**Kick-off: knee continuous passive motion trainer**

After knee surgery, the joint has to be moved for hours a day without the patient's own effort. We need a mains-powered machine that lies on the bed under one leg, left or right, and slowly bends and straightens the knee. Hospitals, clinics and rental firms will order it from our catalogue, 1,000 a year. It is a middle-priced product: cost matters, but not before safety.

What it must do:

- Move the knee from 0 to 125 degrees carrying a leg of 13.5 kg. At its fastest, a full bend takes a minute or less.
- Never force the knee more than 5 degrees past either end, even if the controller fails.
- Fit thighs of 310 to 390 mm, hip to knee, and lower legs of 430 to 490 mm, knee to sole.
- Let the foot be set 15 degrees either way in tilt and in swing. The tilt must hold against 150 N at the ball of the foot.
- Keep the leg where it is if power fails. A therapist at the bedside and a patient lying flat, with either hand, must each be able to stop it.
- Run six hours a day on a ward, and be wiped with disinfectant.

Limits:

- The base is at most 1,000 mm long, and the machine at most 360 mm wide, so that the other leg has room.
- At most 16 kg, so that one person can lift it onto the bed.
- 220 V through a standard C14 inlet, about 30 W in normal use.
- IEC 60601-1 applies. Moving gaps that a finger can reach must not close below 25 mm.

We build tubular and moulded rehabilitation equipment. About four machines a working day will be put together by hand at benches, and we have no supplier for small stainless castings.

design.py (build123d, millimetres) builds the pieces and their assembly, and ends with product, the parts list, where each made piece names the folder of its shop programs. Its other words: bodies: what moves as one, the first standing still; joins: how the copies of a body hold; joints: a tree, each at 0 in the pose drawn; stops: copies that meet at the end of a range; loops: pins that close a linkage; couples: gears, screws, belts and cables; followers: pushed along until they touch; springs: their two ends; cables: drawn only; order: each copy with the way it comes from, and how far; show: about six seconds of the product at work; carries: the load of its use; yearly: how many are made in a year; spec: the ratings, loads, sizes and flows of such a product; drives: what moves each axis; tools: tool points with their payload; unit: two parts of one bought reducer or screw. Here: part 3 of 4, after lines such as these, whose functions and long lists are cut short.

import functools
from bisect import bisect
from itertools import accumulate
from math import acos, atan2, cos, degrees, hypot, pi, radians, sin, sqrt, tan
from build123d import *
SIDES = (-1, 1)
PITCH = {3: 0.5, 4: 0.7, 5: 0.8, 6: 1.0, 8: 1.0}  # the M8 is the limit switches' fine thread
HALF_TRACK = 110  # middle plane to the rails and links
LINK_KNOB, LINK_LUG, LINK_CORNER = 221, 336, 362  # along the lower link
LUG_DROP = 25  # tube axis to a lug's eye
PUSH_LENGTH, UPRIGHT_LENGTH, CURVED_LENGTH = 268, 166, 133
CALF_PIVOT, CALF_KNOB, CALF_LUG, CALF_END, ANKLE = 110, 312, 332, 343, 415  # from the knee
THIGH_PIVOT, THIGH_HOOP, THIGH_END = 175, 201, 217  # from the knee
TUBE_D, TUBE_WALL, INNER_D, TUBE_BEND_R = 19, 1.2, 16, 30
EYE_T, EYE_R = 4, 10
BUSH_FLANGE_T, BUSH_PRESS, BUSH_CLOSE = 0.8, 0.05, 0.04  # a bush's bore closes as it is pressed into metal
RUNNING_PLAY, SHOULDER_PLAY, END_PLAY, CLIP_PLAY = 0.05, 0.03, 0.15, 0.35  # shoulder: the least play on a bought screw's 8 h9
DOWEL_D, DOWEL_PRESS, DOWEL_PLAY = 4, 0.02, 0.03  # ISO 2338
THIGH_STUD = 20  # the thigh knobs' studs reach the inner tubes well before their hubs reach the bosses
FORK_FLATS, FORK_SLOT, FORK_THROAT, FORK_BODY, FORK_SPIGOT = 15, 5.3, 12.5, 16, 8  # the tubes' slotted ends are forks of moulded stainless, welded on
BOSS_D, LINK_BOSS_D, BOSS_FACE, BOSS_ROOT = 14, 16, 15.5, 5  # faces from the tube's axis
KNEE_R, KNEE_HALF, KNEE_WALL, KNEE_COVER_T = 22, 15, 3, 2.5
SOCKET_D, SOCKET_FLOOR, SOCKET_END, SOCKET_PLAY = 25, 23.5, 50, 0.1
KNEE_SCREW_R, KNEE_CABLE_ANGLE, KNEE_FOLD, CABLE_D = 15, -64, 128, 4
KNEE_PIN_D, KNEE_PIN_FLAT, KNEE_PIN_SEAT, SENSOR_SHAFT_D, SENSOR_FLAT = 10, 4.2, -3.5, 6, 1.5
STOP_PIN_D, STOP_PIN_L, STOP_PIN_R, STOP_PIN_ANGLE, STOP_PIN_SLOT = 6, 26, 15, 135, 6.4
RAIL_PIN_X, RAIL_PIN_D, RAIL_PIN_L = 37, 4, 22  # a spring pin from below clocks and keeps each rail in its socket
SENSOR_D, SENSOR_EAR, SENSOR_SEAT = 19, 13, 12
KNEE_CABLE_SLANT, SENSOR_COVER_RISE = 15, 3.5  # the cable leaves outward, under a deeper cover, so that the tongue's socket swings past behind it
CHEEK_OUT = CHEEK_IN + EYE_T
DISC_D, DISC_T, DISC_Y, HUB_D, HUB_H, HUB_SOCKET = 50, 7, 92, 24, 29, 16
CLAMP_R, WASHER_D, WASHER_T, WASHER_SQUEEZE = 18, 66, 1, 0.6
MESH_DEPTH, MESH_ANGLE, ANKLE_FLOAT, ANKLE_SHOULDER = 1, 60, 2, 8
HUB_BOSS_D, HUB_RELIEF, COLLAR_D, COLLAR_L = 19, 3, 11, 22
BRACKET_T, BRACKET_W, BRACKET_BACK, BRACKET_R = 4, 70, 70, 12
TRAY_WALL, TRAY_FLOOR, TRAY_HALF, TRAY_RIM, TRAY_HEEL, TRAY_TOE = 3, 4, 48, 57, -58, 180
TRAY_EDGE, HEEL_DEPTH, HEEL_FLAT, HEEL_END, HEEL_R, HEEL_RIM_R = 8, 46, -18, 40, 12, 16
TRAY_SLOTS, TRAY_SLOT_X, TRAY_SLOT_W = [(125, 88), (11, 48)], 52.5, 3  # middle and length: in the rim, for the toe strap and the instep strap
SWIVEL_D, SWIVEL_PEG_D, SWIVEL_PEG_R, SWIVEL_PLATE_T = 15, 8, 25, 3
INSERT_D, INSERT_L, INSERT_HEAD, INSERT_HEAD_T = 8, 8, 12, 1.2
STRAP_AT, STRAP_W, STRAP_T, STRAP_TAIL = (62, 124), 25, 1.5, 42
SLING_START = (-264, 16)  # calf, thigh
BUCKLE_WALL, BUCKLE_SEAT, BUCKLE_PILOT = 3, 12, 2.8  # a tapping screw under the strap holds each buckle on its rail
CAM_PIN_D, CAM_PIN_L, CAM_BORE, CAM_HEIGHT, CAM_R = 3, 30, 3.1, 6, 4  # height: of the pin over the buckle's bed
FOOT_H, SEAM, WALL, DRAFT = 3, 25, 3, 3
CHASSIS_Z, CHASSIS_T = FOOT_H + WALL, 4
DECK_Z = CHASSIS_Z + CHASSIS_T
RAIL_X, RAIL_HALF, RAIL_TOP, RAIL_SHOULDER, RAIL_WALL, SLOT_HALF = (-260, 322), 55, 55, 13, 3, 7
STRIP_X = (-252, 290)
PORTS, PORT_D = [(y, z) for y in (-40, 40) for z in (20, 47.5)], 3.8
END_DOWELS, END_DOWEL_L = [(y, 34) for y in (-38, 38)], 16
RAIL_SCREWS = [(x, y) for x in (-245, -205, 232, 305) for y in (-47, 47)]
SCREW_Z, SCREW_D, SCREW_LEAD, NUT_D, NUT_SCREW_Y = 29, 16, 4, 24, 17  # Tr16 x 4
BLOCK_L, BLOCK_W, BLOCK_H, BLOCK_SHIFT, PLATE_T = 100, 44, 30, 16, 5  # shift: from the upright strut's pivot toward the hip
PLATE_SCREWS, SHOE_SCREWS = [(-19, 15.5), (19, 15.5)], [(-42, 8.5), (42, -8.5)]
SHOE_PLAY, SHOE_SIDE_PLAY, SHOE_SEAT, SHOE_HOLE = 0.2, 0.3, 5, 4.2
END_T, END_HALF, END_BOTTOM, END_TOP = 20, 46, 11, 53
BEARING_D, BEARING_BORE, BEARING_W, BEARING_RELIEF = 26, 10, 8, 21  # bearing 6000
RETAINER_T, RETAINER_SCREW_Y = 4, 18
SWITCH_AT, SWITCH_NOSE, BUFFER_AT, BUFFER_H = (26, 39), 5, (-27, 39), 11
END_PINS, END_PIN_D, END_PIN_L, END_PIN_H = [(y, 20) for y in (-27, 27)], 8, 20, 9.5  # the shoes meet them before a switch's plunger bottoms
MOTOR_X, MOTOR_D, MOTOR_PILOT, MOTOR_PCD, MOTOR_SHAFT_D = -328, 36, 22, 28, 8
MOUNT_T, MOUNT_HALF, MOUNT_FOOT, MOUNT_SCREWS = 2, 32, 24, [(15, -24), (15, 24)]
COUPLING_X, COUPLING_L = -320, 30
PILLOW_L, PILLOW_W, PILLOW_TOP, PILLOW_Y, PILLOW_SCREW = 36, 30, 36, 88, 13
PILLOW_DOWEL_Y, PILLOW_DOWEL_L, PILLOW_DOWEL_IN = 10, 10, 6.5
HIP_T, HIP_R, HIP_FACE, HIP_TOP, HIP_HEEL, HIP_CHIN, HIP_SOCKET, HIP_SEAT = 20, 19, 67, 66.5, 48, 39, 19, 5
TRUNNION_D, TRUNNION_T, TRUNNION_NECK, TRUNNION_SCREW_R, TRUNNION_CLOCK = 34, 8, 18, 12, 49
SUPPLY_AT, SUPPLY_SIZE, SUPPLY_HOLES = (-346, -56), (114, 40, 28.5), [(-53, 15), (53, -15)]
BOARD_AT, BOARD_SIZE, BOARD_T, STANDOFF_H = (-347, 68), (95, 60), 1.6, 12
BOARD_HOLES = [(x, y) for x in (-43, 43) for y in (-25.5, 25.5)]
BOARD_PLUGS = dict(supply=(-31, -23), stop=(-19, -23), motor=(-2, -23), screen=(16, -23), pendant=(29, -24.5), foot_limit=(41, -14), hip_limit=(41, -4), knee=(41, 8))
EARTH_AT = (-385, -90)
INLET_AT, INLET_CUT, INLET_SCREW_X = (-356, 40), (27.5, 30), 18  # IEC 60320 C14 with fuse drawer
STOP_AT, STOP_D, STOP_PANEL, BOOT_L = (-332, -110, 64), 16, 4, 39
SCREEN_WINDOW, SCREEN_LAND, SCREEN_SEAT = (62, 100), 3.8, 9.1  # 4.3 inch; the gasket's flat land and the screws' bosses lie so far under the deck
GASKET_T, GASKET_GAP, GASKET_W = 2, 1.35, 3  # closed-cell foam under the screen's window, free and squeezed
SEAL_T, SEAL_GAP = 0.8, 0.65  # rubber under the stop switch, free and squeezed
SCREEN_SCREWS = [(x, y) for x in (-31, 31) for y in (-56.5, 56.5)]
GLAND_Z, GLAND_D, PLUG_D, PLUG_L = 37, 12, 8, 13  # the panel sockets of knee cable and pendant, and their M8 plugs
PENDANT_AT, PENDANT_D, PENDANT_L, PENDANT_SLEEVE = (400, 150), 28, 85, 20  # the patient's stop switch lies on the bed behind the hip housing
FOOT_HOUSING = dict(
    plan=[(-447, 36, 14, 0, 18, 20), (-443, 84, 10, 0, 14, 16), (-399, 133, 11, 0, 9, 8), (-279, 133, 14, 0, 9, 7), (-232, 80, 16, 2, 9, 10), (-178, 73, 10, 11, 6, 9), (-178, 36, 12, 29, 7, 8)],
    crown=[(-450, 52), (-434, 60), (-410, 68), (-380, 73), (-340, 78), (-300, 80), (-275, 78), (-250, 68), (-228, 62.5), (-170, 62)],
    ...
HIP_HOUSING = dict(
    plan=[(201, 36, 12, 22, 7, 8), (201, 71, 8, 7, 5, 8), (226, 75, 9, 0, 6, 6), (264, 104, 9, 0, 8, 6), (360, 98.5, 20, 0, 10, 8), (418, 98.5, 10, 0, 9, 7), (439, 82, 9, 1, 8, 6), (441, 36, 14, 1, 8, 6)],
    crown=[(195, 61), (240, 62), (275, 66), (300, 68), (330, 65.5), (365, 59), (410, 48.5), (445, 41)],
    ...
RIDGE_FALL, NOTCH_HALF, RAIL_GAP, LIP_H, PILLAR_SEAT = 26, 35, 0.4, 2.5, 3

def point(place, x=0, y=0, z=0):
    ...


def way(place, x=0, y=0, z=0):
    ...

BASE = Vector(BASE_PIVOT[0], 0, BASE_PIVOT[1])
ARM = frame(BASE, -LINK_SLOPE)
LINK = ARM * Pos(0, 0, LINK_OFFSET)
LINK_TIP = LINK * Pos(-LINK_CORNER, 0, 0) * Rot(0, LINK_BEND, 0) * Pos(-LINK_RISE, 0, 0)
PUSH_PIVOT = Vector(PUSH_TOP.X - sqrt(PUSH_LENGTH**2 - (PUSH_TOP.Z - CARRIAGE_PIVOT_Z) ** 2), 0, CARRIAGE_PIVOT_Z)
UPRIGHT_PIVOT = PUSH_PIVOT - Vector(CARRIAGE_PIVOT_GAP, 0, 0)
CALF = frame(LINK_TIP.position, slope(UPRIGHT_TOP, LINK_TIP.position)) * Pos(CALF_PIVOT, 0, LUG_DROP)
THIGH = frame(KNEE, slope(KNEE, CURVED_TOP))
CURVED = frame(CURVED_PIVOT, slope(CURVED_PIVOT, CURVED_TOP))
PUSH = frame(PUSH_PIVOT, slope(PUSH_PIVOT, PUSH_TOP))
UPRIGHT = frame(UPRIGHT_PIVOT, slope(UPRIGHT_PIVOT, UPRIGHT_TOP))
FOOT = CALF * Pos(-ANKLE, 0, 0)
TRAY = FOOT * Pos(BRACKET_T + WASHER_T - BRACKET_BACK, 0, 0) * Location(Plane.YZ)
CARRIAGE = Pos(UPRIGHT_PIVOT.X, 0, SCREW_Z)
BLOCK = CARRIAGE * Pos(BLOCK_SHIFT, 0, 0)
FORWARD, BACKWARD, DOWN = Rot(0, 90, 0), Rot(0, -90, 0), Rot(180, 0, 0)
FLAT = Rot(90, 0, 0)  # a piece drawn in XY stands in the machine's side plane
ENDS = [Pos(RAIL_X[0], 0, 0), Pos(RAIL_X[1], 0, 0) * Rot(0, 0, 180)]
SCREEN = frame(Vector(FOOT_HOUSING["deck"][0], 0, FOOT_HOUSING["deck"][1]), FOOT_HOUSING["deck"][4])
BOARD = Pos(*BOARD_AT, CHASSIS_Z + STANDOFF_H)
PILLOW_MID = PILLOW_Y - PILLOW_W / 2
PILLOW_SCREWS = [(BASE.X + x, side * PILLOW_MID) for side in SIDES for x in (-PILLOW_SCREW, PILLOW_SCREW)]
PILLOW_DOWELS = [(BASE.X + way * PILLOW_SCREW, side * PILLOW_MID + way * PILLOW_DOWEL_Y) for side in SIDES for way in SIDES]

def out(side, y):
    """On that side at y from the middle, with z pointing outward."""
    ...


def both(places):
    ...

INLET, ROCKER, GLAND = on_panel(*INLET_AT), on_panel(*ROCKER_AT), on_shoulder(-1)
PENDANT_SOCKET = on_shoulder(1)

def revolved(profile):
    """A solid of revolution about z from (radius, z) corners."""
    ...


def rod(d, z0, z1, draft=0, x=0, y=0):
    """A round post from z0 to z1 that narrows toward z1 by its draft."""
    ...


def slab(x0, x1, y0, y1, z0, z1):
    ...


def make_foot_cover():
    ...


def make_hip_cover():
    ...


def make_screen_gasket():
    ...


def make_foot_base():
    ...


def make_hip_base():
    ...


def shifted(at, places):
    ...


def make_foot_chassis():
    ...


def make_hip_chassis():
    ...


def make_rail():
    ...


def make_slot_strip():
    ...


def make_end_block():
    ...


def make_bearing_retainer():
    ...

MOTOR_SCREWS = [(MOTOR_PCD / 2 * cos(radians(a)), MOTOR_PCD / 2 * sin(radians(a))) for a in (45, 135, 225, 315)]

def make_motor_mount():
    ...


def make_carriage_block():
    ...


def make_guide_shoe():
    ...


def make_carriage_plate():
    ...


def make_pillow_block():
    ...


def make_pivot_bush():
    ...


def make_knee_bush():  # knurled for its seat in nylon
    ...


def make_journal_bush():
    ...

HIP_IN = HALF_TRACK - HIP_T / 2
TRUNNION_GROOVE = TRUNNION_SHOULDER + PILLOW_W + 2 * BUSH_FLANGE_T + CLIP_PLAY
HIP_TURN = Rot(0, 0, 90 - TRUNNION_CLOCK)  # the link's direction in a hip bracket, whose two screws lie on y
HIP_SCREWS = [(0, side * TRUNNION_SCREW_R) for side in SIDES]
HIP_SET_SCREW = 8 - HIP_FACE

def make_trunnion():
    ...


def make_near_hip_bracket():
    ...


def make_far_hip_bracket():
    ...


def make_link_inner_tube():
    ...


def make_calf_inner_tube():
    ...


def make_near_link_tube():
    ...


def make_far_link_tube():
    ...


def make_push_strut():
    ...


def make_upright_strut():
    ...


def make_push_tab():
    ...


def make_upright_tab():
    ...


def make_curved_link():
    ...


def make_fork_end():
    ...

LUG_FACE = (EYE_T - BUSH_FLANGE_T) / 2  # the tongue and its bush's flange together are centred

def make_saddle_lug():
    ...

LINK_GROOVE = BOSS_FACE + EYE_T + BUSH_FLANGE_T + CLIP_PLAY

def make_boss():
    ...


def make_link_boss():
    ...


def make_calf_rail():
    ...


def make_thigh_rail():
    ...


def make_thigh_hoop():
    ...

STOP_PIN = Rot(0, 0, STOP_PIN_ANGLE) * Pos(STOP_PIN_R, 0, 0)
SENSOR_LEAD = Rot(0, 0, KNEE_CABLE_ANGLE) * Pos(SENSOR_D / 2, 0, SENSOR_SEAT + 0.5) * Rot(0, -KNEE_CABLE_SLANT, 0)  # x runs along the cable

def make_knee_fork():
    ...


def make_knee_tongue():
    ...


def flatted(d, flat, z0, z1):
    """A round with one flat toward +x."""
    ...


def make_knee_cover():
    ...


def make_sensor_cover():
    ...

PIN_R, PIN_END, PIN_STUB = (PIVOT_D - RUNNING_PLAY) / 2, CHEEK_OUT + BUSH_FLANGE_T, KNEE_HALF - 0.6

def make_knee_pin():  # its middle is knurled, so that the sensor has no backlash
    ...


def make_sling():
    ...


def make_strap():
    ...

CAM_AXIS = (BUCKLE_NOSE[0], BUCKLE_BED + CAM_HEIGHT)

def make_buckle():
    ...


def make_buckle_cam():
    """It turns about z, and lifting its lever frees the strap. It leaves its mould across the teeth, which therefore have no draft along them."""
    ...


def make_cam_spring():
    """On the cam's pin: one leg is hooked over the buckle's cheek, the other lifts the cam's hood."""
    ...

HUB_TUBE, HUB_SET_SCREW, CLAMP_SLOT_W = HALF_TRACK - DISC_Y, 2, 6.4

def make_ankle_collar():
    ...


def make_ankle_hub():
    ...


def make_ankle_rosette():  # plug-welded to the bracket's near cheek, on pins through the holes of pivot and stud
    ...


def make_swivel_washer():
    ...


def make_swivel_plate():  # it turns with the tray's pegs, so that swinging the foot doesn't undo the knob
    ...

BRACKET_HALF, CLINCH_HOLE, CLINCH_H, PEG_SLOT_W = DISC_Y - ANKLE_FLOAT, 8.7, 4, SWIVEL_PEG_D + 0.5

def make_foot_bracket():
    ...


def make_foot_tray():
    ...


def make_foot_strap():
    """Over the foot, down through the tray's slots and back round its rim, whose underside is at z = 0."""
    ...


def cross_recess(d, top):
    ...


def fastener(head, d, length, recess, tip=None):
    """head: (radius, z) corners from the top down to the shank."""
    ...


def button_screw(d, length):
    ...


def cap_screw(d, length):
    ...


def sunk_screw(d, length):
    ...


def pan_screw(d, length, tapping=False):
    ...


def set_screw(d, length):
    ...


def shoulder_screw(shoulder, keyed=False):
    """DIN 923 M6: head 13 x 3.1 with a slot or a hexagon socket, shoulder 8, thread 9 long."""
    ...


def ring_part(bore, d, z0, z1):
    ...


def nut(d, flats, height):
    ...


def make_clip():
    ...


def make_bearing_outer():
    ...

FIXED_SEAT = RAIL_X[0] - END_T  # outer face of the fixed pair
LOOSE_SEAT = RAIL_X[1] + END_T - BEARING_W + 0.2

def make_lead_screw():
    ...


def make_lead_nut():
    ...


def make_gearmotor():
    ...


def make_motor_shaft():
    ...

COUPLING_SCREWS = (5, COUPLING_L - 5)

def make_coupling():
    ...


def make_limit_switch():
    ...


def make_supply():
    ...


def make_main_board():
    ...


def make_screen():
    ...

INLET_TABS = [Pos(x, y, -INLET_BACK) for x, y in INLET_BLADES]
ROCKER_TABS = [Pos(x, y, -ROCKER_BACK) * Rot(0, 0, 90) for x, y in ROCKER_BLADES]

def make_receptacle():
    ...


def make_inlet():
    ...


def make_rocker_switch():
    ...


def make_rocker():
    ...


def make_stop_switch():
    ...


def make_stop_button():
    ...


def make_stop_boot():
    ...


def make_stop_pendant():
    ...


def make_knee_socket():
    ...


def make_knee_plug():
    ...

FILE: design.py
def dowel(d, length):
    return revolved([(0, 0), (0.4 * d, 0), (d / 2, 0.1 * d), (d / 2, length - 0.1 * d), (0.4 * d, length), (0, length)])


def make_rail_pin():
    with BuildPart() as part:
        add(dowel(RAIL_PIN_D, RAIL_PIN_L))
        add([rod(0.6 * RAIL_PIN_D, 0, RAIL_PIN_L), slab(-0.15, 0.15, 0, RAIL_PIN_D, 0, RAIL_PIN_L)], mode=Mode.SUBTRACT)
    return part.part


def star_knob(stud, height=21):
    with BuildPart() as part:
        with BuildSketch(Plane.XY.offset(height - 9)) as star:
            Circle(18)
            with PolarLocations(20.3, 5, 36):
                Circle(9.8, mode=Mode.SUBTRACT)
            fillet(star.vertices(), 1.6)
        extrude(amount=9)
        fillet(part.edges().group_by(Axis.Z)[-1], 1)
        add(revolved([(0, -stud), (2.4, -stud), (3, 0.6 - stud), (3, 0), (7, 0), (8, height - 9), (0, height - 9)]))
    return part.part


def make_ankle_knob():
    with BuildPart() as part:
        add(revolved([(0, -40), (2.4, -40), (3, -39.4), (3, 0), (COLLAR_D / 2, 0), (COLLAR_D / 2, 3), (12.5, 5), (12.5, 18), (0, 18)]))
        fillet(part.edges().filter_by(GeomType.CIRCLE).group_by(Axis.Z)[-1], 1.2)
    return part.part


def make_knee_sensor():
    with BuildPart() as part:
        add(rod(SENSOR_D, PIN_END + 0.3, PIN_STUB))
        with BuildSketch(Plane.XY.offset(SENSOR_SEAT)):
            SlotCenterToCenter(2 * SENSOR_EAR, 5, rotation=90)
            with GridLocations(0, 2 * SENSOR_EAR, 1, 2):
                Circle(1.2, mode=Mode.SUBTRACT)
        extrude(amount=1)
        add(rod(10.1, 0, KNEE_HALF), mode=Mode.SUBTRACT)
    return part.part


def make_sensor_rotor():
    with BuildPart() as part:
        add(rod(10, PIN_END + 0.3, PIN_STUB))
        add(flatted(SENSOR_SHAFT_D + 0.04, SENSOR_FLAT + 0.02, 0, KNEE_HALF), mode=Mode.SUBTRACT)
    return part.part


def make_tray_insert():
    return revolved([(3, 0), (INSERT_HEAD / 2, 0), (INSERT_HEAD / 2, -INSERT_HEAD_T), (INSERT_D / 2, -INSERT_HEAD_T), (INSERT_D / 2, -INSERT_L), (3, -INSERT_L)])


def cable_tie(d):
    """Drawn tight round a cable or a pair of leads along x."""
    with BuildPart() as part:
        with BuildSketch(Plane.YZ):
            Circle(d / 2 + 0.5)
            with Locations((d / 2 + 1.5, 0)):
                Rectangle(3, 4)
            Circle(d / 2, mode=Mode.SUBTRACT)
        extrude(amount=1.25, both=True)
    return part.part


def make_earth_tag():
    with BuildPart() as part:
        add([rod(9, 0, 0.8), slab(0, 12, -2, 2, 0, 0.8), slab(8, 15, -2, 2, 0, 3.5)])
        add(rod(4.3, 0, 1), mode=Mode.SUBTRACT)
    return part.part


# ---------------------------------------------------------------- assembly
TAB_Y = -PLATE_T / 2 - BUSH_FLANGE_T - 0.05
CURVED_Y = HALF_TRACK + BOSS_FACE + 0.05
AXIS = Pos(0, 0, SCREW_Z) * FORWARD
FORKS = [place * out(side, HALF_TRACK) for place in (PUSH * Pos(PUSH_LENGTH, 0, 0), UPRIGHT * Pos(UPRIGHT_LENGTH, 0, 0), LINK_TIP * Rot(0, 180, 0)) for side in SIDES]
LUGS = [place * Pos(-x, side * HALF_TRACK, 0) for place, x in ((LINK, LINK_LUG), (CALF, CALF_LUG), (CALF, CALF_PIVOT)) for side in SIDES]
KNEE_FORKS = [THIGH * Pos(0, side * HALF_TRACK, 0) * FLAT for side in SIDES]
KNEE_TONGUES = [CALF * Pos(0, side * HALF_TRACK, 0) * FLAT * Rot(0, 0, 180) for side in SIDES]
KNEE_EXIT = KNEE_FORKS[0] * SENSOR_LEAD
KNEE_FACES = [place * turn for place in KNEE_FORKS for turn in (Rot(), DOWN)]
SENSOR_FACE, *PLAIN_FACES = KNEE_FACES
SLINGS = [CALF * Pos(SLING_START[0], 0, 0), THIGH * Pos(SLING_START[1], 0, 0)]

STRAPS = [place * Pos(x, 0, 0) for place in SLINGS for x in STRAP_AT]
BUCKLES = [place * Pos(0, side * HALF_TRACK, 0) * Rot(0, 0, 90 - 90 * side) for place in STRAPS for side in SIDES]
CAMS = [place * Pos(0, *CAM_AXIS) * Location(Plane.YZ) for place in BUCKLES]
RAIL_PINS = [place * Pos(x, side * HALF_TRACK, -SOCKET_D / 2) for place, x in ((CALF, -RAIL_PIN_X), (THIGH, RAIL_PIN_X)) for side in SIDES]
ANKLE_CLAMP = FOOT * Pos(-CLAMP_R, 0, 0) * out(-1, DISC_Y + DISC_T)
FOOT_STRAPS = [TRAY * Pos(0, TRAY_SLOTS[0][0], TRAY_EDGE - TRAY_WALL),
               TRAY * Pos(0, TRAY_SLOTS[1][0], (HEEL_DEPTH + TRAY_EDGE) / 2 - TRAY_WALL) * Rot(-degrees(atan2(HEEL_DEPTH - TRAY_EDGE, HEEL_END - HEEL_FLAT)), 0, 0)]
STOP_SWITCH = Pos(STOP_AT) * Pos(0, 0, SEAL_GAP)
PENDANT = Pos(*PENDANT_AT, PENDANT_D / 2) * FORWARD
MAINS_TIES = [Pos(-332, -80, 47), Pos(-291, -78, 53) * BACKWARD]
SHOES = [BLOCK * Rot(0, 0, 90 - 90 * side) * out(1, BLOCK_W / 2) for side in SIDES]
HOUSINGS = (FOOT_HOUSING, HIP_HOUSING)
BEARINGS = [AXIS * Pos(0, 0, x) for x in (FIXED_SEAT, FIXED_SEAT + BEARING_W, LOOSE_SEAT)]
MOTOR = AXIS * Pos(0, 0, MOTOR_X)
STUD_SEAT = HALF_TRACK + INNER_D / 2

if __name__ == "__main__":
    slot_strip, end_block, guide_shoe, pillow_block, trunnion = make_slot_strip(), make_end_block(), make_guide_shoe(), make_pillow_block(), make_trunnion()
    pivot_bush, journal_bush, fork_end, saddle_lug, boss, link_boss = make_pivot_bush(), make_journal_bush(), make_fork_end(), make_saddle_lug(), make_boss(), make_link_boss()
    link_inner_tube, calf_inner_tube, calf_rail, thigh_rail, curved_link = make_link_inner_tube(), make_calf_inner_tube(), make_calf_rail(), make_thigh_rail(), make_curved_link()
    knee_fork, knee_tongue, knee_cover, knee_pin, knee_bush = make_knee_fork(), make_knee_tongue(), make_knee_cover(), make_knee_pin(), make_knee_bush()
    sling, strap, buckle, buckle_cam, cam_spring, ankle_hub = make_sling(), make_strap(), make_buckle(), make_buckle_cam(), make_cam_spring(), make_ankle_hub()
    foot_strap, rail_pin, receptacle, buckle_screw, cam_pin = make_foot_strap(), make_rail_pin(), make_receptacle(), pan_screw(3.5, 9.5, True), dowel(CAM_PIN_D, CAM_PIN_L)
    m4x8, m4x10, m4x12, m3x6, thin_nut, clip = button_screw(4, 8), button_screw(4, 10), button_screw(4, 12), pan_screw(3, 6), nut(6, 10, 3), make_clip()
    short_pivot, slotted_pivot, long_pivot, calf_knob = shoulder_screw(ANKLE_SHOULDER, True), shoulder_screw(5), shoulder_screw(10, True), star_knob(10)
    small_tapping, tiny_tapping = pan_screw(2.9, 6.5, True), pan_screw(2.2, 6.5, True)
    bearing_outer, bearing_inner, limit_switch = make_bearing_outer(), ring_part(BEARING_BORE, 15.1, 0, BEARING_W), make_limit_switch()
    plunger = revolved([(0, 4), (2, 4), (2, BUFFER_H + 1.5), (1.2, BUFFER_H + 2), (0, BUFFER_H + 2)])
    buffer = revolved([(0, -6), (2, -6), (2, 0), (4.5, 0), (4.2, BUFFER_H), (0, BUFFER_H)])
    rubber_foot = revolved([(0, 0), (10, 0), (8.4, -FOOT_H), (0, -FOOT_H)])
    clinch_nut = revolved([(3, -0.9), (CLINCH_HOLE / 2, -0.9), (CLINCH_HOLE / 2, 0), (5.5, 0), (5.5, CLINCH_H), (3, CLINCH_H)])
    tube_plug = revolved([(0, 1.5), (TUBE_D / 2 - 0.6, 1.5), (TUBE_D / 2, 0), (TUBE_D / 2 - TUBE_WALL + 0.02, 0), (TUBE_D / 2 - TUBE_WALL + 0.02, -9), (7.5, -10), (6.5, -10), (6.5, 0), (0, 0)])
    cover_screw, long_cover_screw = (fastener([(2.75, 0), (1.45, -1.35)], 2.9, length, cross_recess(2.6, 0), (0.3, 2.3)) for length in (9.5, 13))

    assembly = Compound(children=[
        Location() * make_foot_base(),  # Foot base-1
        Location() * make_foot_cover(),  # Foot cover-1
        Location() * make_hip_base(),  # Hip base-1
        Location() * make_hip_cover(),  # Hip cover-1
        *[Pos(x, y, FOOT_H) * rubber_foot for h in HOUSINGS for x, y in both(h["feet"])],  # Rubber foot
        *[Pos(x, y, h["pillar_top"] - PILLAR_SEAT) * DOWN * pan_screw(3.5, 13, True) for h in HOUSINGS for x, y in both(h["pillars"])],  # Housing screw
        *[Pos(x, y, FOOT_H) * DOWN * m4x8 for h in HOUSINGS for x, y in both(h["screws"])],  # Base screw
        Pos(0, 0, CHASSIS_Z) * make_foot_chassis(),  # Foot chassis-1
        Pos(0, 0, CHASSIS_Z) * make_hip_chassis(),  # Hip chassis-1
        Location() * make_rail(),  # Rail-1
        *[Pos(x, y, CHASSIS_Z) * DOWN * m4x10 for x, y in RAIL_SCREWS],  # Rail screw
        *[Pos(sum(STRIP_X) / 2, 0, RAIL_TOP) * Rot(0, 0, 90 - 90 * side) * slot_strip for side in SIDES],  # Slot strip
        *[end * end_block for end in ENDS],  # End block
        *[end * Pos(-END_DOWEL_L / 2, y, z) * FORWARD * dowel(DOWEL_D, END_DOWEL_L) for end in ENDS for y, z in END_DOWELS],  # End dowel
        *[end * Pos(END_PIN_H, y, z) * BACKWARD * dowel(END_PIN_D, END_PIN_L) for end in ENDS for y, z in END_PINS],  # End pin
        *[end * Pos(-END_T, y, z) * BACKWARD * pan_screw(4.8, 38, True) for end in ENDS for y, z in PORTS],  # End screw
        *[end * Pos(0, *SWITCH_AT) * FORWARD * limit_switch for end in ENDS],  # Limit switch
        *[end * Pos(0, *SWITCH_AT) * FORWARD * plunger for end in ENDS],  # Limit plunger
        *[end * Pos(0, *BUFFER_AT) * FORWARD * buffer for end in ENDS],  # Buffer
        *[place * bearing_outer for place in BEARINGS],  # Bearing outer ring
        *[place * bearing_inner for place in BEARINGS],  # Bearing inner ring
        AXIS * Pos(0, 0, FIXED_SEAT - RETAINER_T) * make_bearing_retainer(),  # Bearing retainer-1
        *[Pos(FIXED_SEAT - RETAINER_T, side * RETAINER_SCREW_Y, SCREW_Z) * BACKWARD * m4x10 for side in SIDES],  # Retainer screw
        AXIS * make_lead_screw(),  # Lead screw-1
        AXIS * Pos(0, 0, FIXED_SEAT - 5) * nut(10, 16, 5),  # Locknut-1
        AXIS * Pos(0, 0, LOOSE_SEAT + BEARING_W) * clip,  # Screw clip-1
        AXIS * Pos(0, 0, COUPLING_X) * make_coupling(),  # Coupling-1
        *[Pos(COUPLING_X + x, 0, SCREW_Z + 3.5 + 8) * set_screw(4, 8) for x in COUPLING_SCREWS],  # Coupling screw
        MOTOR * make_gearmotor(),  # Gearmotor-1
        MOTOR * make_motor_shaft(),  # Motor shaft-1
        Pos(MOTOR_X, 0, DECK_Z) * make_motor_mount(),  # Motor mount-1
        *[MOTOR * Pos(x, y, MOUNT_T) * cap_screw(3, 8) for x, y in MOTOR_SCREWS],  # Motor screw
        *[Pos(MOTOR_X + x, y, DECK_Z + MOUNT_T) * button_screw(4, 6) for x, y in MOUNT_SCREWS],  # Mount screw
        Pos(*SUPPLY_AT, DECK_Z) * make_supply(),  # Power supply-1
        *[Pos(x, y, DECK_Z + 2.5) * m3x6 for x, y in shifted(SUPPLY_AT, SUPPLY_HOLES)],  # Supply screw
        *[Pos(x, y, CHASSIS_Z) * ring_part(3, 4.2, 0, STANDOFF_H) for x, y in shifted(BOARD_AT, BOARD_HOLES)],  # Standoff
        BOARD * make_main_board(),  # Main board-1
        *[BOARD * Pos(x, y, BOARD_T) * m3x6 for x, y in BOARD_HOLES],  # Board screw
        Pos(*EARTH_AT, CHASSIS_Z) * revolved([(0, 0), (2, 0), (2, 11.5), (1.55, 12), (0, 12)]),  # Earth stud-1
        Pos(*EARTH_AT, DECK_Z) * make_earth_tag(),  # Earth tag-1
        Pos(*EARTH_AT, DECK_Z + 0.8) * ring_part(4.3, 8, 0, 0.5),  # Earth lock washer-1
        Pos(*EARTH_AT, DECK_Z + 1.3) * nut(4, 7, 3.2),  # Earth nut-1
        SCREEN * make_screen(),  # Touch screen-1
        SCREEN * Pos(0, 0, -SCREEN_LAND - GASKET_GAP) * make_screen_gasket(),  # Screen gasket-1
        *[SCREEN * Pos(x, y, -SCREEN_SEAT - BOARD_T) * DOWN * tiny_tapping for x, y in SCREEN_SCREWS],  # Screen screw
        INLET * make_inlet(),  # Mains inlet-1
        *[INLET * Pos(side * INLET_SCREW_X, 0, 3.4) * sunk_screw(3, 10) for side in SIDES],  # Inlet screw
        *[INLET * Pos(side * INLET_SCREW_X, 0, -WALL - 2.4) * Rot(0, 0, 30) * nut(3, 5.5, 2.4) for side in SIDES],  # Inlet nut
        ROCKER * make_rocker_switch(),  # Mains switch-1
        ROCKER * make_rocker(),  # Rocker-1
        *[panel * place * receptacle for panel, tabs in ((INLET, INLET_TABS), (ROCKER, ROCKER_TABS)) for place in tabs],  # Blade receptacle
        *[place * cable_tie(4.6) for place in MAINS_TIES],  # Mains tie
        STOP_SWITCH * make_stop_switch(),  # Stop switch-1
        STOP_SWITCH * make_stop_button(),  # Stop button-1
        STOP_SWITCH * make_stop_boot(),  # Stop boot-1
        Pos(STOP_AT) * ring_part(STOP_D, STOP_D + 5.5, 0, SEAL_T),  # Stop seal-1
        Pos(STOP_AT) * Pos(0, 0, -STOP_PANEL - 3) * Rot(0, 0, 30) * nut(STOP_D, 19, 3),  # Stop nut-1
        GLAND * make_knee_socket(),  # Knee socket-1
        GLAND * make_knee_plug(),  # Knee plug-1
        *[place * Pos(0, 0, -WALL - 3) * nut(GLAND_D, 15, 3) for place in (GLAND, PENDANT_SOCKET)],  # Gland nut
        PENDANT_SOCKET * make_knee_socket(),  # Pendant socket-1
        PENDANT_SOCKET * make_knee_plug(),  # Pendant plug-1
        PENDANT * make_stop_pendant(),  # Stop pendant-1
        PENDANT * make_stop_button(),  # Pendant button-1
        BLOCK * make_carriage_block(),  # Carriage block-1
        BLOCK * Pos(BLOCK_L / 2, 0, 0) * FORWARD * make_lead_nut(),  # Lead nut-1
        *[BLOCK * Pos(BLOCK_L / 2 + 6, side * NUT_SCREW_Y, 0) * FORWARD * button_screw(4, 16) for side in SIDES],  # Nut screw
        *[place * guide_shoe for place in SHOES],  # Guide shoe
        *[place * Pos(x, -z, SHOE_SEAT) * m4x12 for place in SHOES for x, z in SHOE_SCREWS],  # Shoe screw
        CARRIAGE * Pos(0, 0, BLOCK_H / 2) * make_carriage_plate(),  # Carriage plate-1
        *[CARRIAGE * Pos(x, y, BLOCK_H / 2 + PLATE_T) * sunk_screw(4, 12) for x, y in PLATE_SCREWS],  # Plate screw
        *[Pos(at) * out(-1, PLATE_T / 2 + 5 + END_PLAY) * slotted_pivot for at in (PUSH_PIVOT, UPRIGHT_PIVOT)],  # Carriage pivot
        PUSH * make_push_strut(),  # Push strut-1
        PUSH * Pos(0, TAB_Y, 0) * FLAT * make_push_tab(),  # Push tab-1
        UPRIGHT * make_upright_strut(),  # Upright strut-1
        UPRIGHT * Pos(0, TAB_Y, 0) * FLAT * make_upright_tab(),  # Upright tab-1
        *[place * out(1, TAB_Y) * pivot_bush for place in (PUSH, UPRIGHT)],  # Pivot bush
        *[place * fork_end for place in FORKS],  # Fork end
        *[place * Pos(0, 0, FORK_FLATS / 2) * long_pivot for place in FORKS],  # Fork pivot
        *[place * Pos(0, 0, -FORK_FLATS / 2) * DOWN * thin_nut for place in FORKS],  # Pivot nut
        *[Pos(at) * out(1, PLATE_T / 2) * thin_nut for at in (PUSH_PIVOT, UPRIGHT_PIVOT)],  # Pivot nut
        *[place * saddle_lug for place in LUGS],  # Saddle lug
        *[place * Pos(0, 0, -LUG_DROP) * out(1, LUG_FACE) * pivot_bush for place in LUGS],  # Pivot bush
        *[Pos(BASE.X, side * PILLOW_MID, BASE.Z) * pillow_block for side in SIDES],  # Pillow block
        *[Pos(x, y, DECK_Z + PILLOW_DOWEL_IN) * DOWN * dowel(DOWEL_D, PILLOW_DOWEL_L) for x, y in PILLOW_DOWELS],  # Pillow dowel
        *[Pos(x, y, CHASSIS_Z) * DOWN * button_screw(5, 12) for x, y in PILLOW_SCREWS],  # Pillow screw
        *[Pos(BASE.X, side * PILLOW_MID, BASE.Z) * out(way * side, PILLOW_W / 2) * journal_bush for side in SIDES for way in SIDES],  # Journal bush
        *[ARM * Rot(0, -TRUNNION_CLOCK, 0) * out(side, HIP_IN) * DOWN * trunnion for side in SIDES],  # Trunnion
        *[ARM * out(side, HIP_IN) * DOWN * Pos(0, 0, TRUNNION_GROOVE) * clip for side in SIDES],  # Trunnion clip
        ARM * Pos(0, -HALF_TRACK, 0) * FLAT * HIP_TURN.inverse() * make_near_hip_bracket(),  # Near hip bracket-1
        ARM * Pos(0, HALF_TRACK, 0) * FLAT * HIP_TURN.inverse() * make_far_hip_bracket(),  # Far hip bracket-1
        *[ARM * Rot(0, -TRUNNION_CLOCK, 0) * Pos(x, 0, 0) * out(side, HIP_IN + HIP_T - HIP_SEAT) * cap_screw(5, 12) for side in SIDES for _, x in HIP_SCREWS],  # Hip screw
        *[LINK * Pos(HIP_SET_SCREW, side * HALF_TRACK, -INNER_D / 2 - 10) * DOWN * set_screw(5, 10) for side in SIDES],  # Hip set screw
        *[LINK * out(side, HALF_TRACK) * DOWN * link_inner_tube for side in SIDES],  # Link inner tube
        LINK * Pos(0, -HALF_TRACK, 0) * FLAT * make_near_link_tube(),  # Near link tube-1
        LINK * Pos(0, HALF_TRACK, 0) * FLAT * make_far_link_tube(),  # Far link tube-1
        *[LINK * Pos(-LINK_KNOB, 0, 0) * out(side, HALF_TRACK) * link_boss for side in SIDES],  # Link boss
        *[LINK * Pos(-LINK_KNOB, 0, 0) * out(side, HALF_TRACK + LINK_GROOVE) * clip for side in SIDES],  # Link clip
        *[LINK * Pos(-LINK_KNOB, 0, 0) * out(side, STUD_SEAT + THIGH_STUD) * Rot(0, 0, 14) * star_knob(THIGH_STUD) for side in SIDES],  # Thigh knob
        *[place * Pos(-x, 0, 0) * out(side, HALF_TRACK - TUBE_D / 2) * DOWN * small_tapping for place, x in ((LINK, LINK_KNOB), (CALF, CALF_KNOB)) for side in SIDES],  # Stop screw
        *[CURVED * Pos(0, side * (CURVED_Y + EYE_T / 2) + EYE_T / 2, 0) * FLAT * curved_link for side in SIDES],  # Curved link
        *[CURVED * out(side, CURVED_Y + EYE_T) * journal_bush for side in SIDES],  # Journal bush
        *[CURVED * Pos(CURVED_LENGTH, 0, 0) * out(side, CURVED_Y + EYE_T) * pivot_bush for side in SIDES],  # Pivot bush
        *[CALF * out(side, HALF_TRACK) * calf_rail for side in SIDES],  # Calf rail
        *[place * out(side, HALF_TRACK) * boss for place in (CALF * Pos(-CALF_KNOB, 0, 0), THIGH * Pos(THIGH_PIVOT, 0, 0)) for side in SIDES],  # Boss
        *[CALF * Pos(-CALF_KNOB, 0, 0) * out(side, STUD_SEAT + 10) * Rot(0, 0, 28) * calf_knob for side in SIDES],  # Calf knob
        *[place * knee_tongue for place in KNEE_TONGUES],  # Knee tongue
        *[place * knee_pin for place in KNEE_TONGUES],  # Knee pin
        *[place * knee_fork for place in KNEE_FORKS],  # Knee fork
        *[place * STOP_PIN * Pos(0, 0, -STOP_PIN_L / 2) * dowel(STOP_PIN_D, STOP_PIN_L) for place in KNEE_FORKS],  # Knee stop pin
        *[place * rail_pin for place in RAIL_PINS],  # Rail pin
        *[place * Pos(0, 0, CHEEK_OUT) * knee_bush for place in KNEE_FACES],  # Knee bush
        *[place * Pos(0, 0, KNEE_HALF) * knee_cover for place in PLAIN_FACES],  # Knee cover
        *[place * Pos(side * KNEE_SCREW_R, 0, KNEE_HALF + KNEE_COVER_T) * cover_screw for place in PLAIN_FACES for side in SIDES],  # Cover screw
        SENSOR_FACE * Pos(0, 0, KNEE_HALF) * make_sensor_cover(),  # Sensor cover-1
        *[SENSOR_FACE * Pos(side * KNEE_SCREW_R, 0, KNEE_HALF + SENSOR_COVER_RISE + KNEE_COVER_T) * long_cover_screw for side in SIDES],  # Sensor cover screw
        KNEE_FORKS[0] * make_knee_sensor(),  # Knee sensor-1
        KNEE_TONGUES[0] * make_sensor_rotor(),  # Sensor rotor-1
        *[KNEE_FORKS[0] * Pos(0, side * SENSOR_EAR, SENSOR_SEAT + 1) * tiny_tapping for side in SIDES],  # Sensor screw
        KNEE_EXIT * Pos(7, 0, 0) * cable_tie(CABLE_D),  # Cable tie-1
        *[THIGH * out(side, HALF_TRACK) * thigh_rail for side in SIDES],  # Thigh rail
        THIGH * Pos(THIGH_HOOP, 0, 0) * Location(Plane.YZ) * make_thigh_hoop(),  # Thigh hoop-1
        *[THIGH * Pos(THIGH_END, side * HALF_TRACK, 0) * FORWARD * tube_plug for side in SIDES],  # Tube plug
        *[THIGH * Pos(THIGH_PIVOT, 0, 0) * out(side, HALF_TRACK + BOSS_FACE + 5 + END_PLAY) * Rot(0, 0, 124) * slotted_pivot for side in SIDES],  # Thigh pivot
        *[place * sling for place in SLINGS],  # Sling
        *[place * strap for place in STRAPS],  # Strap
        *[place * buckle for place in BUCKLES],  # Buckle
        *[place * Pos(0, 0, BUCKLE_SEAT) * buckle_screw for place in BUCKLES],  # Buckle screw
        *[place * buckle_cam for place in CAMS],  # Buckle cam
        *[place * cam_spring for place in CAMS],  # Cam spring
        *[place * Pos(0, 0, -CAM_PIN_L / 2) * cam_pin for place in CAMS],  # Cam pin
        *[FOOT * out(side, HALF_TRACK) * DOWN * calf_inner_tube for side in SIDES],  # Calf inner tube
        *[FOOT * out(side, DISC_Y) * ankle_hub for side in SIDES],  # Ankle hub
        *[FOOT * out(side, HALF_TRACK) * Pos(HUB_SET_SCREW, -INNER_D / 2 - 4, 0) * FLAT * set_screw(4, 4) for side in SIDES],  # Hub set screw
        *[FOOT * out(side, DISC_Y - ANKLE_SHOULDER - END_PLAY) * DOWN * short_pivot for side in SIDES],  # Short pivot
        FOOT * out(-1, BRACKET_HALF) * make_ankle_rosette(),  # Ankle rosette-1
        FOOT * make_foot_bracket(),  # Foot bracket-1
        *[FOOT * Pos(-CLAMP_R, 0, 0) * out(side, BRACKET_HALF - BRACKET_T) * DOWN * clinch_nut for side in SIDES],  # Clinch nut
        ANKLE_CLAMP * make_ankle_collar(),  # Ankle collar-1
        ANKLE_CLAMP * Pos(0, 0, COLLAR_L) * make_ankle_knob(),  # Ankle knob-1
        FOOT * Pos(-CLAMP_R, 0, 0) * out(1, BRACKET_HALF - BRACKET_T - CLINCH_H) * DOWN * button_screw(6, 16),  # Ankle stop-1
        TRAY * make_foot_tray(),  # Foot tray-1
        TRAY * Pos(0, 0, TRAY_FLOOR) * make_tray_insert(),  # Tray insert-1
        *[place * foot_strap for place in FOOT_STRAPS],  # Foot strap
        TRAY * Pos(0, 0, -WASHER_T) * make_swivel_washer(),  # Swivel washer-1
        TRAY * Pos(0, 0, -WASHER_T - BRACKET_T - SWIVEL_PLATE_T) * make_swivel_plate(),  # Swivel plate-1
        TRAY * Pos(0, 0, -WASHER_T - BRACKET_T - SWIVEL_PLATE_T) * DOWN * star_knob(10, 12),  # Swivel knob-1
    ])


# ---------------------------------------------------------------- product
def some(name, *numbers):
    return [f"{name}-{k}" for k in numbers]


def every(name, count):
    return some(name, *range(1, count + 1))


def pairs(first, second, how):
    return [[a, b, how] for a, b in zip(first, second)]


def made(material, finish, *names, **more):
    return {name: dict(folder=name.lower().replace(" ", "_"), material=material, finish=finish, **more) for name in names}


def standard(size, *names, **more):
    return {name: dict(bought=size, **more) for name in names}


def unit(bought, material, finish, grams, *threads):
    return dict(bought=bought, material=material, finish=finish, grams=grams, **({"threads": list(threads)} if threads else {}))


def thread(male, d, pitch, start, end):
    return {"male": male, "d": d, "pitch": pitch, "from": list(start), "to": list(end)}


def stud(length, start=0):
    return thread(True, 6, 1, (0, 0, -start), (0, 0, -start - length))


def hinge(name, on, moves, at, **more):
    return dict(name=name, type="hinge", on=on, moves=moves, at=list(at), axis=[0, 1, 0]) | more


def slide(name, on, moves, at, axis, span, **more):
    return dict(name=name, type="slide", on=on, moves=moves, at=list(at), axis=list(axis), range=list(span), **more)


def put(copies, direction=None, travel=40, **more):
    return {"put": [copies] if isinstance(copies, str) else copies, **({"from": list(direction), "travel": travel} if direction else {}), **more}


def each(copies, places, travel=40, x=0, y=0, z=1):
    """One step a copy, each along its own frame's direction."""
    return [put(copy, way(place, x, y, z), travel) for copy, place in zip(copies, places)]


def outward(name, first=1, travel=40, sign=1):
    return [put(f"{name}-{first + k}", (0, sign * side, 0), travel) for k, side in enumerate(SIDES)]


def lead(d, colour, *stops, body="frame"):
    """A cable through (point, direction) stops."""
    return dict(d=d, finish=f"{colour} rubber", through=[[body, list(at), list(Vector(heading).normalized())] for at, heading in stops])


def plug(name, pole=0):
    x, y = BOARD_PLUGS[name]
    return point(BOARD, x + 2 * pole, y, BOARD_T + 7)


STEEL, STAINLESS, ALUMINIUM, BLACK, WHITE = "mild steel S235", "stainless steel 304", "aluminium 6061-T6", "black plastic", "#f1f1f1 plastic"
UP, UNDER, HIPWARD, FOOTWARD, NEAR, FAR = (0, 0, 1), (0, 0, -1), (1, 0, 0), (-1, 0, 0), (0, -1, 0), (0, 1, 0)
GEARMOTOR, SCREW_SET = "DC motor with planetary gear and two-channel Hall encoder, 36 mm, 24 V 22 W, 27:1, 1.2 N m at 180 rpm", "lead screw set Tr16x4 with machined ends and bronze flange nut"
LIMIT, MAINS, STOP = "plunger limit switch M8, normally closed, 24 V 3 A", "rocker switch, two-pole, lit, 250 V 16 A, for a 22 x 28 cut-out", "emergency stop switch 16 mm, latching, normally closed, 24 V 3 A"
HAND_STOP = "hand-held stop switch, latching, normally closed, 24 V 3 A, sealed, on a 2 m coiled lead 2 x 0.34 mm2"
SOCKET_THREADS = thread(True, GLAND_D, 1.5, (0, 0, 0), (0, 0, -9)), thread(False, PLUG_D, 1, (0, 0, 3), (0, 0, -5))
PLUG_THREAD = thread(True, PLUG_D, 1, (0, 0, 3), (0, 0, -3.5))
SENSOR = "dual-track hollow-shaft potentiometer 2 x 10 k, 5 V, 340 degrees"
SWIVEL = point(TRAY)
ANKLE_FREE = {"ankle knob": 360 * ANKLE_FLOAT / PITCH[6], "ankle tilt.slide": ANKLE_FLOAT}

PIECES = {
    **made("ABS V0", WHITE, "Foot base", "Foot cover", "Hip base", "Hip cover"),
    **made(STEEL, "zinc steel", "Foot chassis", "Hip chassis", "Bearing retainer", "Motor mount", "Carriage plate"),
    **made("aluminium 6063-T6", "anodised aluminium", "Rail"),
    **made("rubber EPDM", "black rubber", "Slot strip"),
    **made("foam", "black rubber", "Screen gasket"),
    **made(ALUMINIUM, "aluminium", "End block", "Carriage block", "Pillow block"),
    **made(ALUMINIUM, "anodised aluminium", "Ankle hub"),
    **made(ALUMINIUM, "polished aluminium", "Near hip bracket", "Far hip bracket"),
    **made("acetal (POM)", "white plastic", "Guide shoe"),
    **made("rubber NBR", "black rubber", "Swivel washer"),
    **made("stainless spring steel 301", "stainless steel", "Cam spring"),
    **made("stainless steel 303", "stainless steel", "Trunnion", "Knee pin", "Ankle collar"),
    **made("brass C360", "brass", "Knee bush"),
    **made("sintered bronze", "bronze", "Pivot bush", "Journal bush"),  # oil-filled
    **made(STAINLESS, "polished stainless steel", "Push strut", "Push tab", "Upright strut", "Upright tab", "Fork end", "Saddle lug", "Link inner tube", "Near link tube", "Far link tube",
           "Link boss", "Curved link", "Calf rail", "Boss", "Thigh rail", "Thigh hoop", "Calf inner tube", "Foot bracket", "Ankle rosette", "Swivel plate"),

    **made("PA6-GF30", "#2b2b2d plastic", "Knee tongue", "Knee fork", "Knee cover", "Sensor cover"),
    **made("PA6-GF30", BLACK, "Foot tray"),
    **made("PA6-GF30", "#242426 plastic", "Buckle", "Buckle cam"),
    **made("foam", "#b9b9b9 plastic", "Sling"),
    **made("fabric", "black fabric", "Strap", "Foot strap"),
    **made("FR4", "green", "Main board"),
    **standard("FOOT 20x3", "Rubber foot"),
    **standard("TAPPING 3.5x13", "Housing screw"),
    **standard("TAPPING 3.5x9.5", "Buckle screw", finish="stainless steel"),
    **standard("TAPPING 4.8x38", "End screw"),
    **standard("TAPPING 2.9x6.5", "Stop screw"),
    **standard("TAPPING 2.2x6.5", "Screen screw", "Sensor screw"),
    **standard("ISO7380 M4x6", "Mount screw"),
    **standard("ISO7380 M4x8", "Base screw"),
    **standard("ISO7380 M4x10", "Rail screw", "Retainer screw"),
    **standard("ISO7380 M4x12", "Shoe screw"),
    **standard("ISO7380 M4x16", "Nut screw"),
    **standard("ISO7380 M5x12", "Pillow screw"),
    **standard("ISO7380 M6x16", "Ankle stop", finish="stainless steel"),
    **standard("ISO4762 M3x8", "Motor screw"),
    **standard("ISO4762 M5x12", "Hip screw", finish="stainless steel"),
    **standard("ISO7045 M3x6", "Supply screw", "Board screw"),
    **standard("ISO10642 M3x10", "Inlet screw", finish="stainless steel"),
    **standard("ISO10642 M4x12", "Plate screw"),
    **standard("ISO4026 M4x4", "Hub set screw"),
    **standard("ISO4026 M4x8", "Coupling screw"),
    **standard("ISO4026 M5x10", "Hip set screw"),
    **standard("ISO4032 M3", "Inlet nut"),
    **standard("ISO4032 M4", "Earth nut"),
    **standard("ISO4035 M6", "Pivot nut", finish="stainless steel"),
    **standard("ISO4035 M10x0.75", "Locknut"),
    **standard("ISO2338 3x30", "Cam pin", finish="stainless steel"),
    **standard("ISO2338 4x10", "Pillow dowel"),
    **standard("ISO2338 4x16", "End dowel"),
    **standard("ISO2338 6x26", "Knee stop pin"),
    **standard("ISO2338 8x20", "End pin"),
    **standard("DIN6799 9", "Screw clip", "Trunnion clip", "Link clip"),
    **standard("BEARING 6000", "Bearing outer ring", "Bearing inner ring"),
    **standard("STANDOFF M3x12", "Standoff"),
    **standard("STUD M4x12", "Earth stud"),
    **standard("CLINCH M6", "Clinch nut", finish="stainless steel"),  # the hardened grade for stainless sheet
    "Tray insert": unit("headed knurled heat-set insert M6 x 8, head 12, blackened", "free-cutting steel 11SMnPb30", "blackened steel", 2.5, thread(False, 6, 1, (0, 0, -INSERT_L), (0, 0, 0))),
    **dict.fromkeys(("Cable tie", "Mains tie"), unit("cable tie 2.5", "PA6", BLACK, 0.1)),
    "Rail pin": unit("slotted spring pin ISO 8752 4x22, A2", "stainless spring steel 301", "stainless steel", 1.3),
    "Short pivot": unit("low-head socket shoulder screw 8x8 M6, A2", STAINLESS, "stainless steel", 8, stud(9, ANKLE_SHOULDER + END_PLAY)),
    **dict.fromkeys(("Thigh pivot", "Carriage pivot"), unit("slotted shoulder screw DIN 923 M6x5, A2", STAINLESS, "stainless steel", 7, stud(9, 5 + END_PLAY))),
    "Fork pivot": unit("low-head socket shoulder screw 8x10 M6, A2", STAINLESS, "stainless steel", 9, stud(9, 10 + END_PLAY)),
    "Cover screw": unit("countersunk tapping screw ISO 7050 ST2.9x9.5, A2", STAINLESS, "stainless steel", 0.5, thread(True, 2.9, -1.1, (0, 0, -1.4), (0, 0, -9.5))),
    "Sensor cover screw": unit("countersunk tapping screw ISO 7050 ST2.9x13, A2", STAINLESS, "stainless steel", 0.6, thread(True, 2.9, -1.1, (0, 0, -1.4), (0, 0, -13))),
    "Lead screw": unit(SCREW_SET, "steel C45", "steel", 810, thread(True, 10, 0.75, (0, 0, FIXED_SEAT - 8), (0, 0, FIXED_SEAT + 1))),
    "Lead nut": unit(SCREW_SET, "phosphor bronze", "bronze", 110),
    "Gearmotor": unit(GEARMOTOR, STEEL, "zinc steel", 420, *[thread(False, 3, 0.5, (x, y, 0), (x, y, -7)) for x, y in MOTOR_SCREWS]),
    "Motor shaft": unit(GEARMOTOR, "steel C45", "steel", 12),
    "Coupling": unit("flexible Oldham coupling 25 x 30, bores 8, 3 N m", ALUMINIUM, "aluminium", 32, *[thread(False, 4, 0.7, (-12.5, 0, z), (-4, 0, z)) for z in COUPLING_SCREWS]),
    "Limit switch": unit(LIMIT, "brass C360", "nickel", 14, thread(True, 8, 1, (0, 0, -END_T), (0, 0, SWITCH_NOSE))),
    "Limit plunger": unit(LIMIT, STAINLESS, "stainless steel", 1),
    "Buffer": unit("rubber buffer 9 x 11 with M4 stud", "rubber NR", "black rubber", 2, thread(True, 4, 0.7, (0, 0, 0), (0, 0, -6))),
    "Power supply": unit("encapsulated medical power supply 230 V to 24 V 60 W, covered screw terminals", "PBT-GF30 V0", BLACK, 200),
    "Blade receptacle": unit("fully insulated crimp receptacle 6.3 x 0.8, 250 V", "PA6 V0", "#b0302a plastic", 1),
    "Earth tag": unit("ring terminal M4 for 0.75 mm2", "copper", "tin", 1),
    "Earth lock washer": unit("toothed lock washer DIN 6797 A 4.3", "spring steel", "zinc steel", 0.2),
    "Touch screen": unit("serial touch display 4.3 inch, 5 V 1.2 W", "glass", "#1c1f24 plastic", 95),
    "Mains inlet": unit("IEC 60320 C14 inlet with fuse drawer, 250 V, two fuses T 1 A", "PA6 V0", BLACK, 18),
    "Mains switch": unit(MAINS, "PA6 V0", BLACK, 11),
    "Rocker": unit(MAINS, "PC", "#0c8a45 plastic", 2),
    "Stop switch": unit(STOP, "PA6 V0", BLACK, 10, thread(True, STOP_D, 1, (0, 0, 0), (0, 0, -12))),
    "Stop button": unit(STOP, "PC", "#d0202a plastic", 4),
    "Stop nut": unit("panel nut M16x1", "brass C360", "nickel", 3, thread(False, STOP_D, 1, (0, 0, 0), (0, 0, 3))),
    "Stop seal": unit("flat sealing washer 16 x 21.5 x 0.8", "rubber EPDM", "black rubber", 0.2),
    "Stop boot": unit("insulating terminal boot, 14.4 bore", "PVC", BLACK, 3),
    "Knee socket": unit("four-pole M8 panel socket, body M12x1.5, 30 V", "PA6", BLACK, 4, *SOCKET_THREADS),
    "Knee plug": unit("four-pole keyed M8 plug, moulded on a coiled lead, 30 V", "TPU", BLACK, 2, PLUG_THREAD),
    "Pendant socket": unit("three-pole M8 panel socket, body M12x1.5, 60 V 4 A", "PA6", BLACK, 4, *SOCKET_THREADS),  # IEC 61076-2-104
    "Pendant plug": unit("three-pole keyed M8 plug, moulded on a coiled lead, 60 V 4 A", "TPU", BLACK, 2, PLUG_THREAD),
    "Stop pendant": unit(HAND_STOP, "ABS V0", WHITE, 45),
    "Pendant button": unit(HAND_STOP, "PC", "#d0202a plastic", 4),
    "Gland nut": unit("gland locknut M12x1.5", "PA6", BLACK, 1, thread(False, GLAND_D, 1.5, (0, 0, 0), (0, 0, 3))),
    "Thigh knob": unit(f"five-lobe star knob 36 with M6x{THIGH_STUD} steel stud", "PA6-GF30", "#2b2b2d plastic", 17, stud(THIGH_STUD)),
    "Calf knob": unit("five-lobe star knob 36 with M6x10 steel stud", "PA6-GF30", "#2b2b2d plastic", 15, stud(10)),
    "Swivel knob": unit("flat five-lobe star knob 36 with M6x10 steel stud", "PA6-GF30", "#2b2b2d plastic", 12, stud(10)),
    "Ankle knob": unit("round knob 25 with M6x40 steel stud", "PA6-GF30", "#2b2b2d plastic", 19, stud(40)),
    "Tube plug": unit("ribbed end plug for 19 x 1.2 tube", "LDPE", BLACK, 1),
    "Knee sensor": unit(SENSOR, "PBT-GF30", BLACK, 3),
    "Sensor rotor": unit(SENSOR, "acetal (POM)", "white plastic", 0.5),
}

# Pivot bushes: 1, 2 strut tabs; 3 to 8 saddle lugs; 9, 10 curved links. Journal bushes: 1 to 4 pillow blocks; 5, 6 curved links.
# Fork ends, lugs and pivot nuts: 1, 2 push strut; 3, 4 upright strut; 5, 6 calf pivot; nuts 7, 8 carriage.
LINK_TUBES, HIP_BRACKETS = ["Near link tube-1", "Far link tube-1"], ["Near hip bracket-1", "Far hip bracket-1"]
STRAP_ENDS = [strap for strap in every("Strap", 4) for _ in SIDES]
BUCKLE_BODIES = ["calf"] * 4 + ["thigh"] * 4
BODIES = {
    "frame": [],
    "screw": ["Lead screw-1", "Locknut-1", "Screw clip-1", "Coupling-1", "Motor shaft-1", *every("Coupling screw", 2), *every("Bearing inner ring", 3)],
    "carriage": ["Carriage block-1", "Lead nut-1", "Carriage plate-1", *every("Nut screw", 2), *every("Guide shoe", 2), *every("Shoe screw", 4), *every("Plate screw", 2), *every("Carriage pivot", 2), *some("Pivot nut", 7, 8)],
    "push strut": ["Push strut-1", "Push tab-1", "Pivot bush-1", *some("Fork end", 1, 2), *some("Fork pivot", 1, 2), *some("Pivot nut", 1, 2)],
    "upright strut": ["Upright strut-1", "Upright tab-1", "Pivot bush-2", *some("Fork end", 3, 4), *some("Fork pivot", 3, 4), *some("Pivot nut", 3, 4)],
    "hip arms": [*HIP_BRACKETS, *every("Trunnion", 2), *every("Trunnion clip", 2), *every("Hip screw", 4), *every("Hip set screw", 2), *every("Link inner tube", 2)],
    "lower links": [*LINK_TUBES, *every("Link boss", 2), *every("Link clip", 2), *every("Thigh knob", 2), *some("Stop screw", 1, 2), *some("Saddle lug", 1, 2), *some("Pivot bush", 3, 4), *some("Fork end", 5, 6), *some("Fork pivot", 5, 6), *some("Pivot nut", 5, 6)],
    "curved links": [*every("Curved link", 2), *some("Journal bush", 5, 6), *some("Pivot bush", 9, 10)],
    "calf": [*every("Calf rail", 2), *some("Boss", 1, 2), *every("Calf knob", 2), *some("Stop screw", 3, 4), *some("Saddle lug", 3, 4, 5, 6), *some("Pivot bush", 5, 6, 7, 8), *every("Knee tongue", 2), *every("Knee pin", 2),
             "Sensor rotor-1", *some("Rail pin", 1, 2), "Sling-1", *some("Strap", 1, 2), *every("Buckle", 4), *every("Buckle screw", 4), *every("Cam pin", 4), *every("Cam spring", 4)],
    "thigh": [*every("Thigh rail", 2), "Thigh hoop-1", *some("Boss", 3, 4), *every("Tube plug", 2), *every("Thigh pivot", 2), *every("Knee fork", 2), *every("Knee bush", 4), *every("Knee cover", 3),
              *every("Cover screw", 6), "Sensor cover-1", *every("Sensor cover screw", 2), "Knee sensor-1", *every("Sensor screw", 2), "Cable tie-1", *every("Knee stop pin", 2), *some("Rail pin", 3, 4),
              "Sling-2", *some("Strap", 3, 4), *some("Buckle", 5, 6, 7, 8), *some("Buckle screw", 5, 6, 7, 8), *some("Cam pin", 5, 6, 7, 8), *some("Cam spring", 5, 6, 7, 8)],
    **{f"cam {k}": [f"Buckle cam-{k}"] for k in range(1, 9)},
    "ankle rods": [*every("Calf inner tube", 2), *every("Ankle hub", 2), *every("Hub set screw", 2), *every("Short pivot", 2)],
    "foot bracket": ["Foot bracket-1", "Ankle rosette-1", *every("Clinch nut", 2), "Ankle stop-1"],
    "ankle knob": ["Ankle knob-1", "Ankle collar-1"],
    "foot tray": ["Foot tray-1", "Tray insert-1", "Swivel washer-1", "Swivel plate-1", "Swivel knob-1", *every("Foot strap", 2)],
    "foot plunger": ["Limit plunger-1"],
    "hip plunger": ["Limit plunger-2"],
    "stop button": ["Stop button-1"],
    "pendant button": ["Pendant button-1"],
    "rocker": ["Rocker-1"],
}

# Pivot screws, set screws, the shoes' screws and the locknut go in with threadlocker, which is not listed
# The lead screw and the knee pins go in with synthetic PTFE grease, which EPDM, nylon and acetal bear; the screw is greased again through the rail's slot each year
# Forks, lugs, tabs and bosses are welded in fixtures that hold them on their axes; the forks and lugs are bored afterwards.
JOINS = [
    *pairs(every("Rubber foot", 8), ["Foot base-1"] * 4 + ["Hip base-1"] * 4, "glue"),  # self-adhesive
    *pairs(every("Slot strip", 2), ["Rail-1"] * 2, "glue"),  # silicone
    *pairs([*every("Standoff", 4), "Earth stud-1"], ["Foot chassis-1"] * 5, "press"),
    *pairs(every("End dowel", 4) + every("End pin", 4), some("End block", 1, 1, 2, 2) * 2, "press"),
    *pairs(every("Pillow dowel", 4), some("Pillow block", 1, 1, 2, 2), "press"),
    ["Mains switch-1", "Foot cover-1", "snap"],
    *pairs([*every("Blade receptacle", 7), "Stop boot-1"], ["Mains inlet-1"] * 3 + ["Mains switch-1"] * 4 + ["Stop switch-1"], "press"),
    ["Screen gasket-1", "Touch screen-1", "glue"],  # self-adhesive
    # TIG welds, dressed and polished
    *pairs(every("Fork end", 6), ["Push strut-1"] * 2 + ["Upright strut-1"] * 2 + LINK_TUBES, "weld"),
    *pairs(["Push tab-1", "Upright tab-1"], ["Push strut-1", "Upright strut-1"], "weld"),
    *pairs(every("Saddle lug", 6), LINK_TUBES + every("Calf rail", 2) * 2, "weld"),
    *pairs(every("Link boss", 2) + every("Boss", 4), LINK_TUBES + every("Calf rail", 2) + every("Thigh rail", 2), "weld"),
    *pairs(every("Thigh rail", 2), ["Thigh hoop-1"] * 2, "weld"),
    ["Ankle rosette-1", "Foot bracket-1", "weld"],
    *pairs(every("Pivot bush", 10), ["Push tab-1", "Upright tab-1", *every("Saddle lug", 6), *every("Curved link", 2)], "press"),
    *pairs(every("Knee bush", 4) + every("Knee pin", 2), some("Knee fork", 1, 1, 2, 2) + every("Knee tongue", 2), "press"),
    *pairs(every("Journal bush", 6), some("Pillow block", 1, 1, 2, 2) + every("Curved link", 2), "press"),
    *pairs(every("Calf rail", 2) + every("Thigh rail", 2), every("Knee tongue", 2) + every("Knee fork", 2), "glue"),  # epoxy, beside the pins
    *pairs(every("Rail pin", 4) + every("Knee stop pin", 2), every("Knee tongue", 2) + every("Knee fork", 2) * 2, "press"),
    *pairs(every("Link inner tube", 2) + every("Calf inner tube", 2), HIP_BRACKETS + every("Ankle hub", 2), "glue"),  # retaining compound, beside the set screws
    *pairs(every("Tube plug", 2), every("Thigh rail", 2), "press"),
    *pairs(every("Cam pin", 8), every("Buckle", 8), "press"),
    *pairs(every("Strap", 4), some("Sling", 1, 1, 2, 2), "glue"),
    *pairs(every("Foot strap", 2), ["Foot tray-1"] * 2, "glue"),  # hook-and-loop, folded back round the rim
    *pairs(every("Clinch nut", 2), ["Foot bracket-1"] * 2, "press"),
    ["Tray insert-1", "Foot tray-1", "press"],  # melted in from the sole's side, its knurl not drawn
]
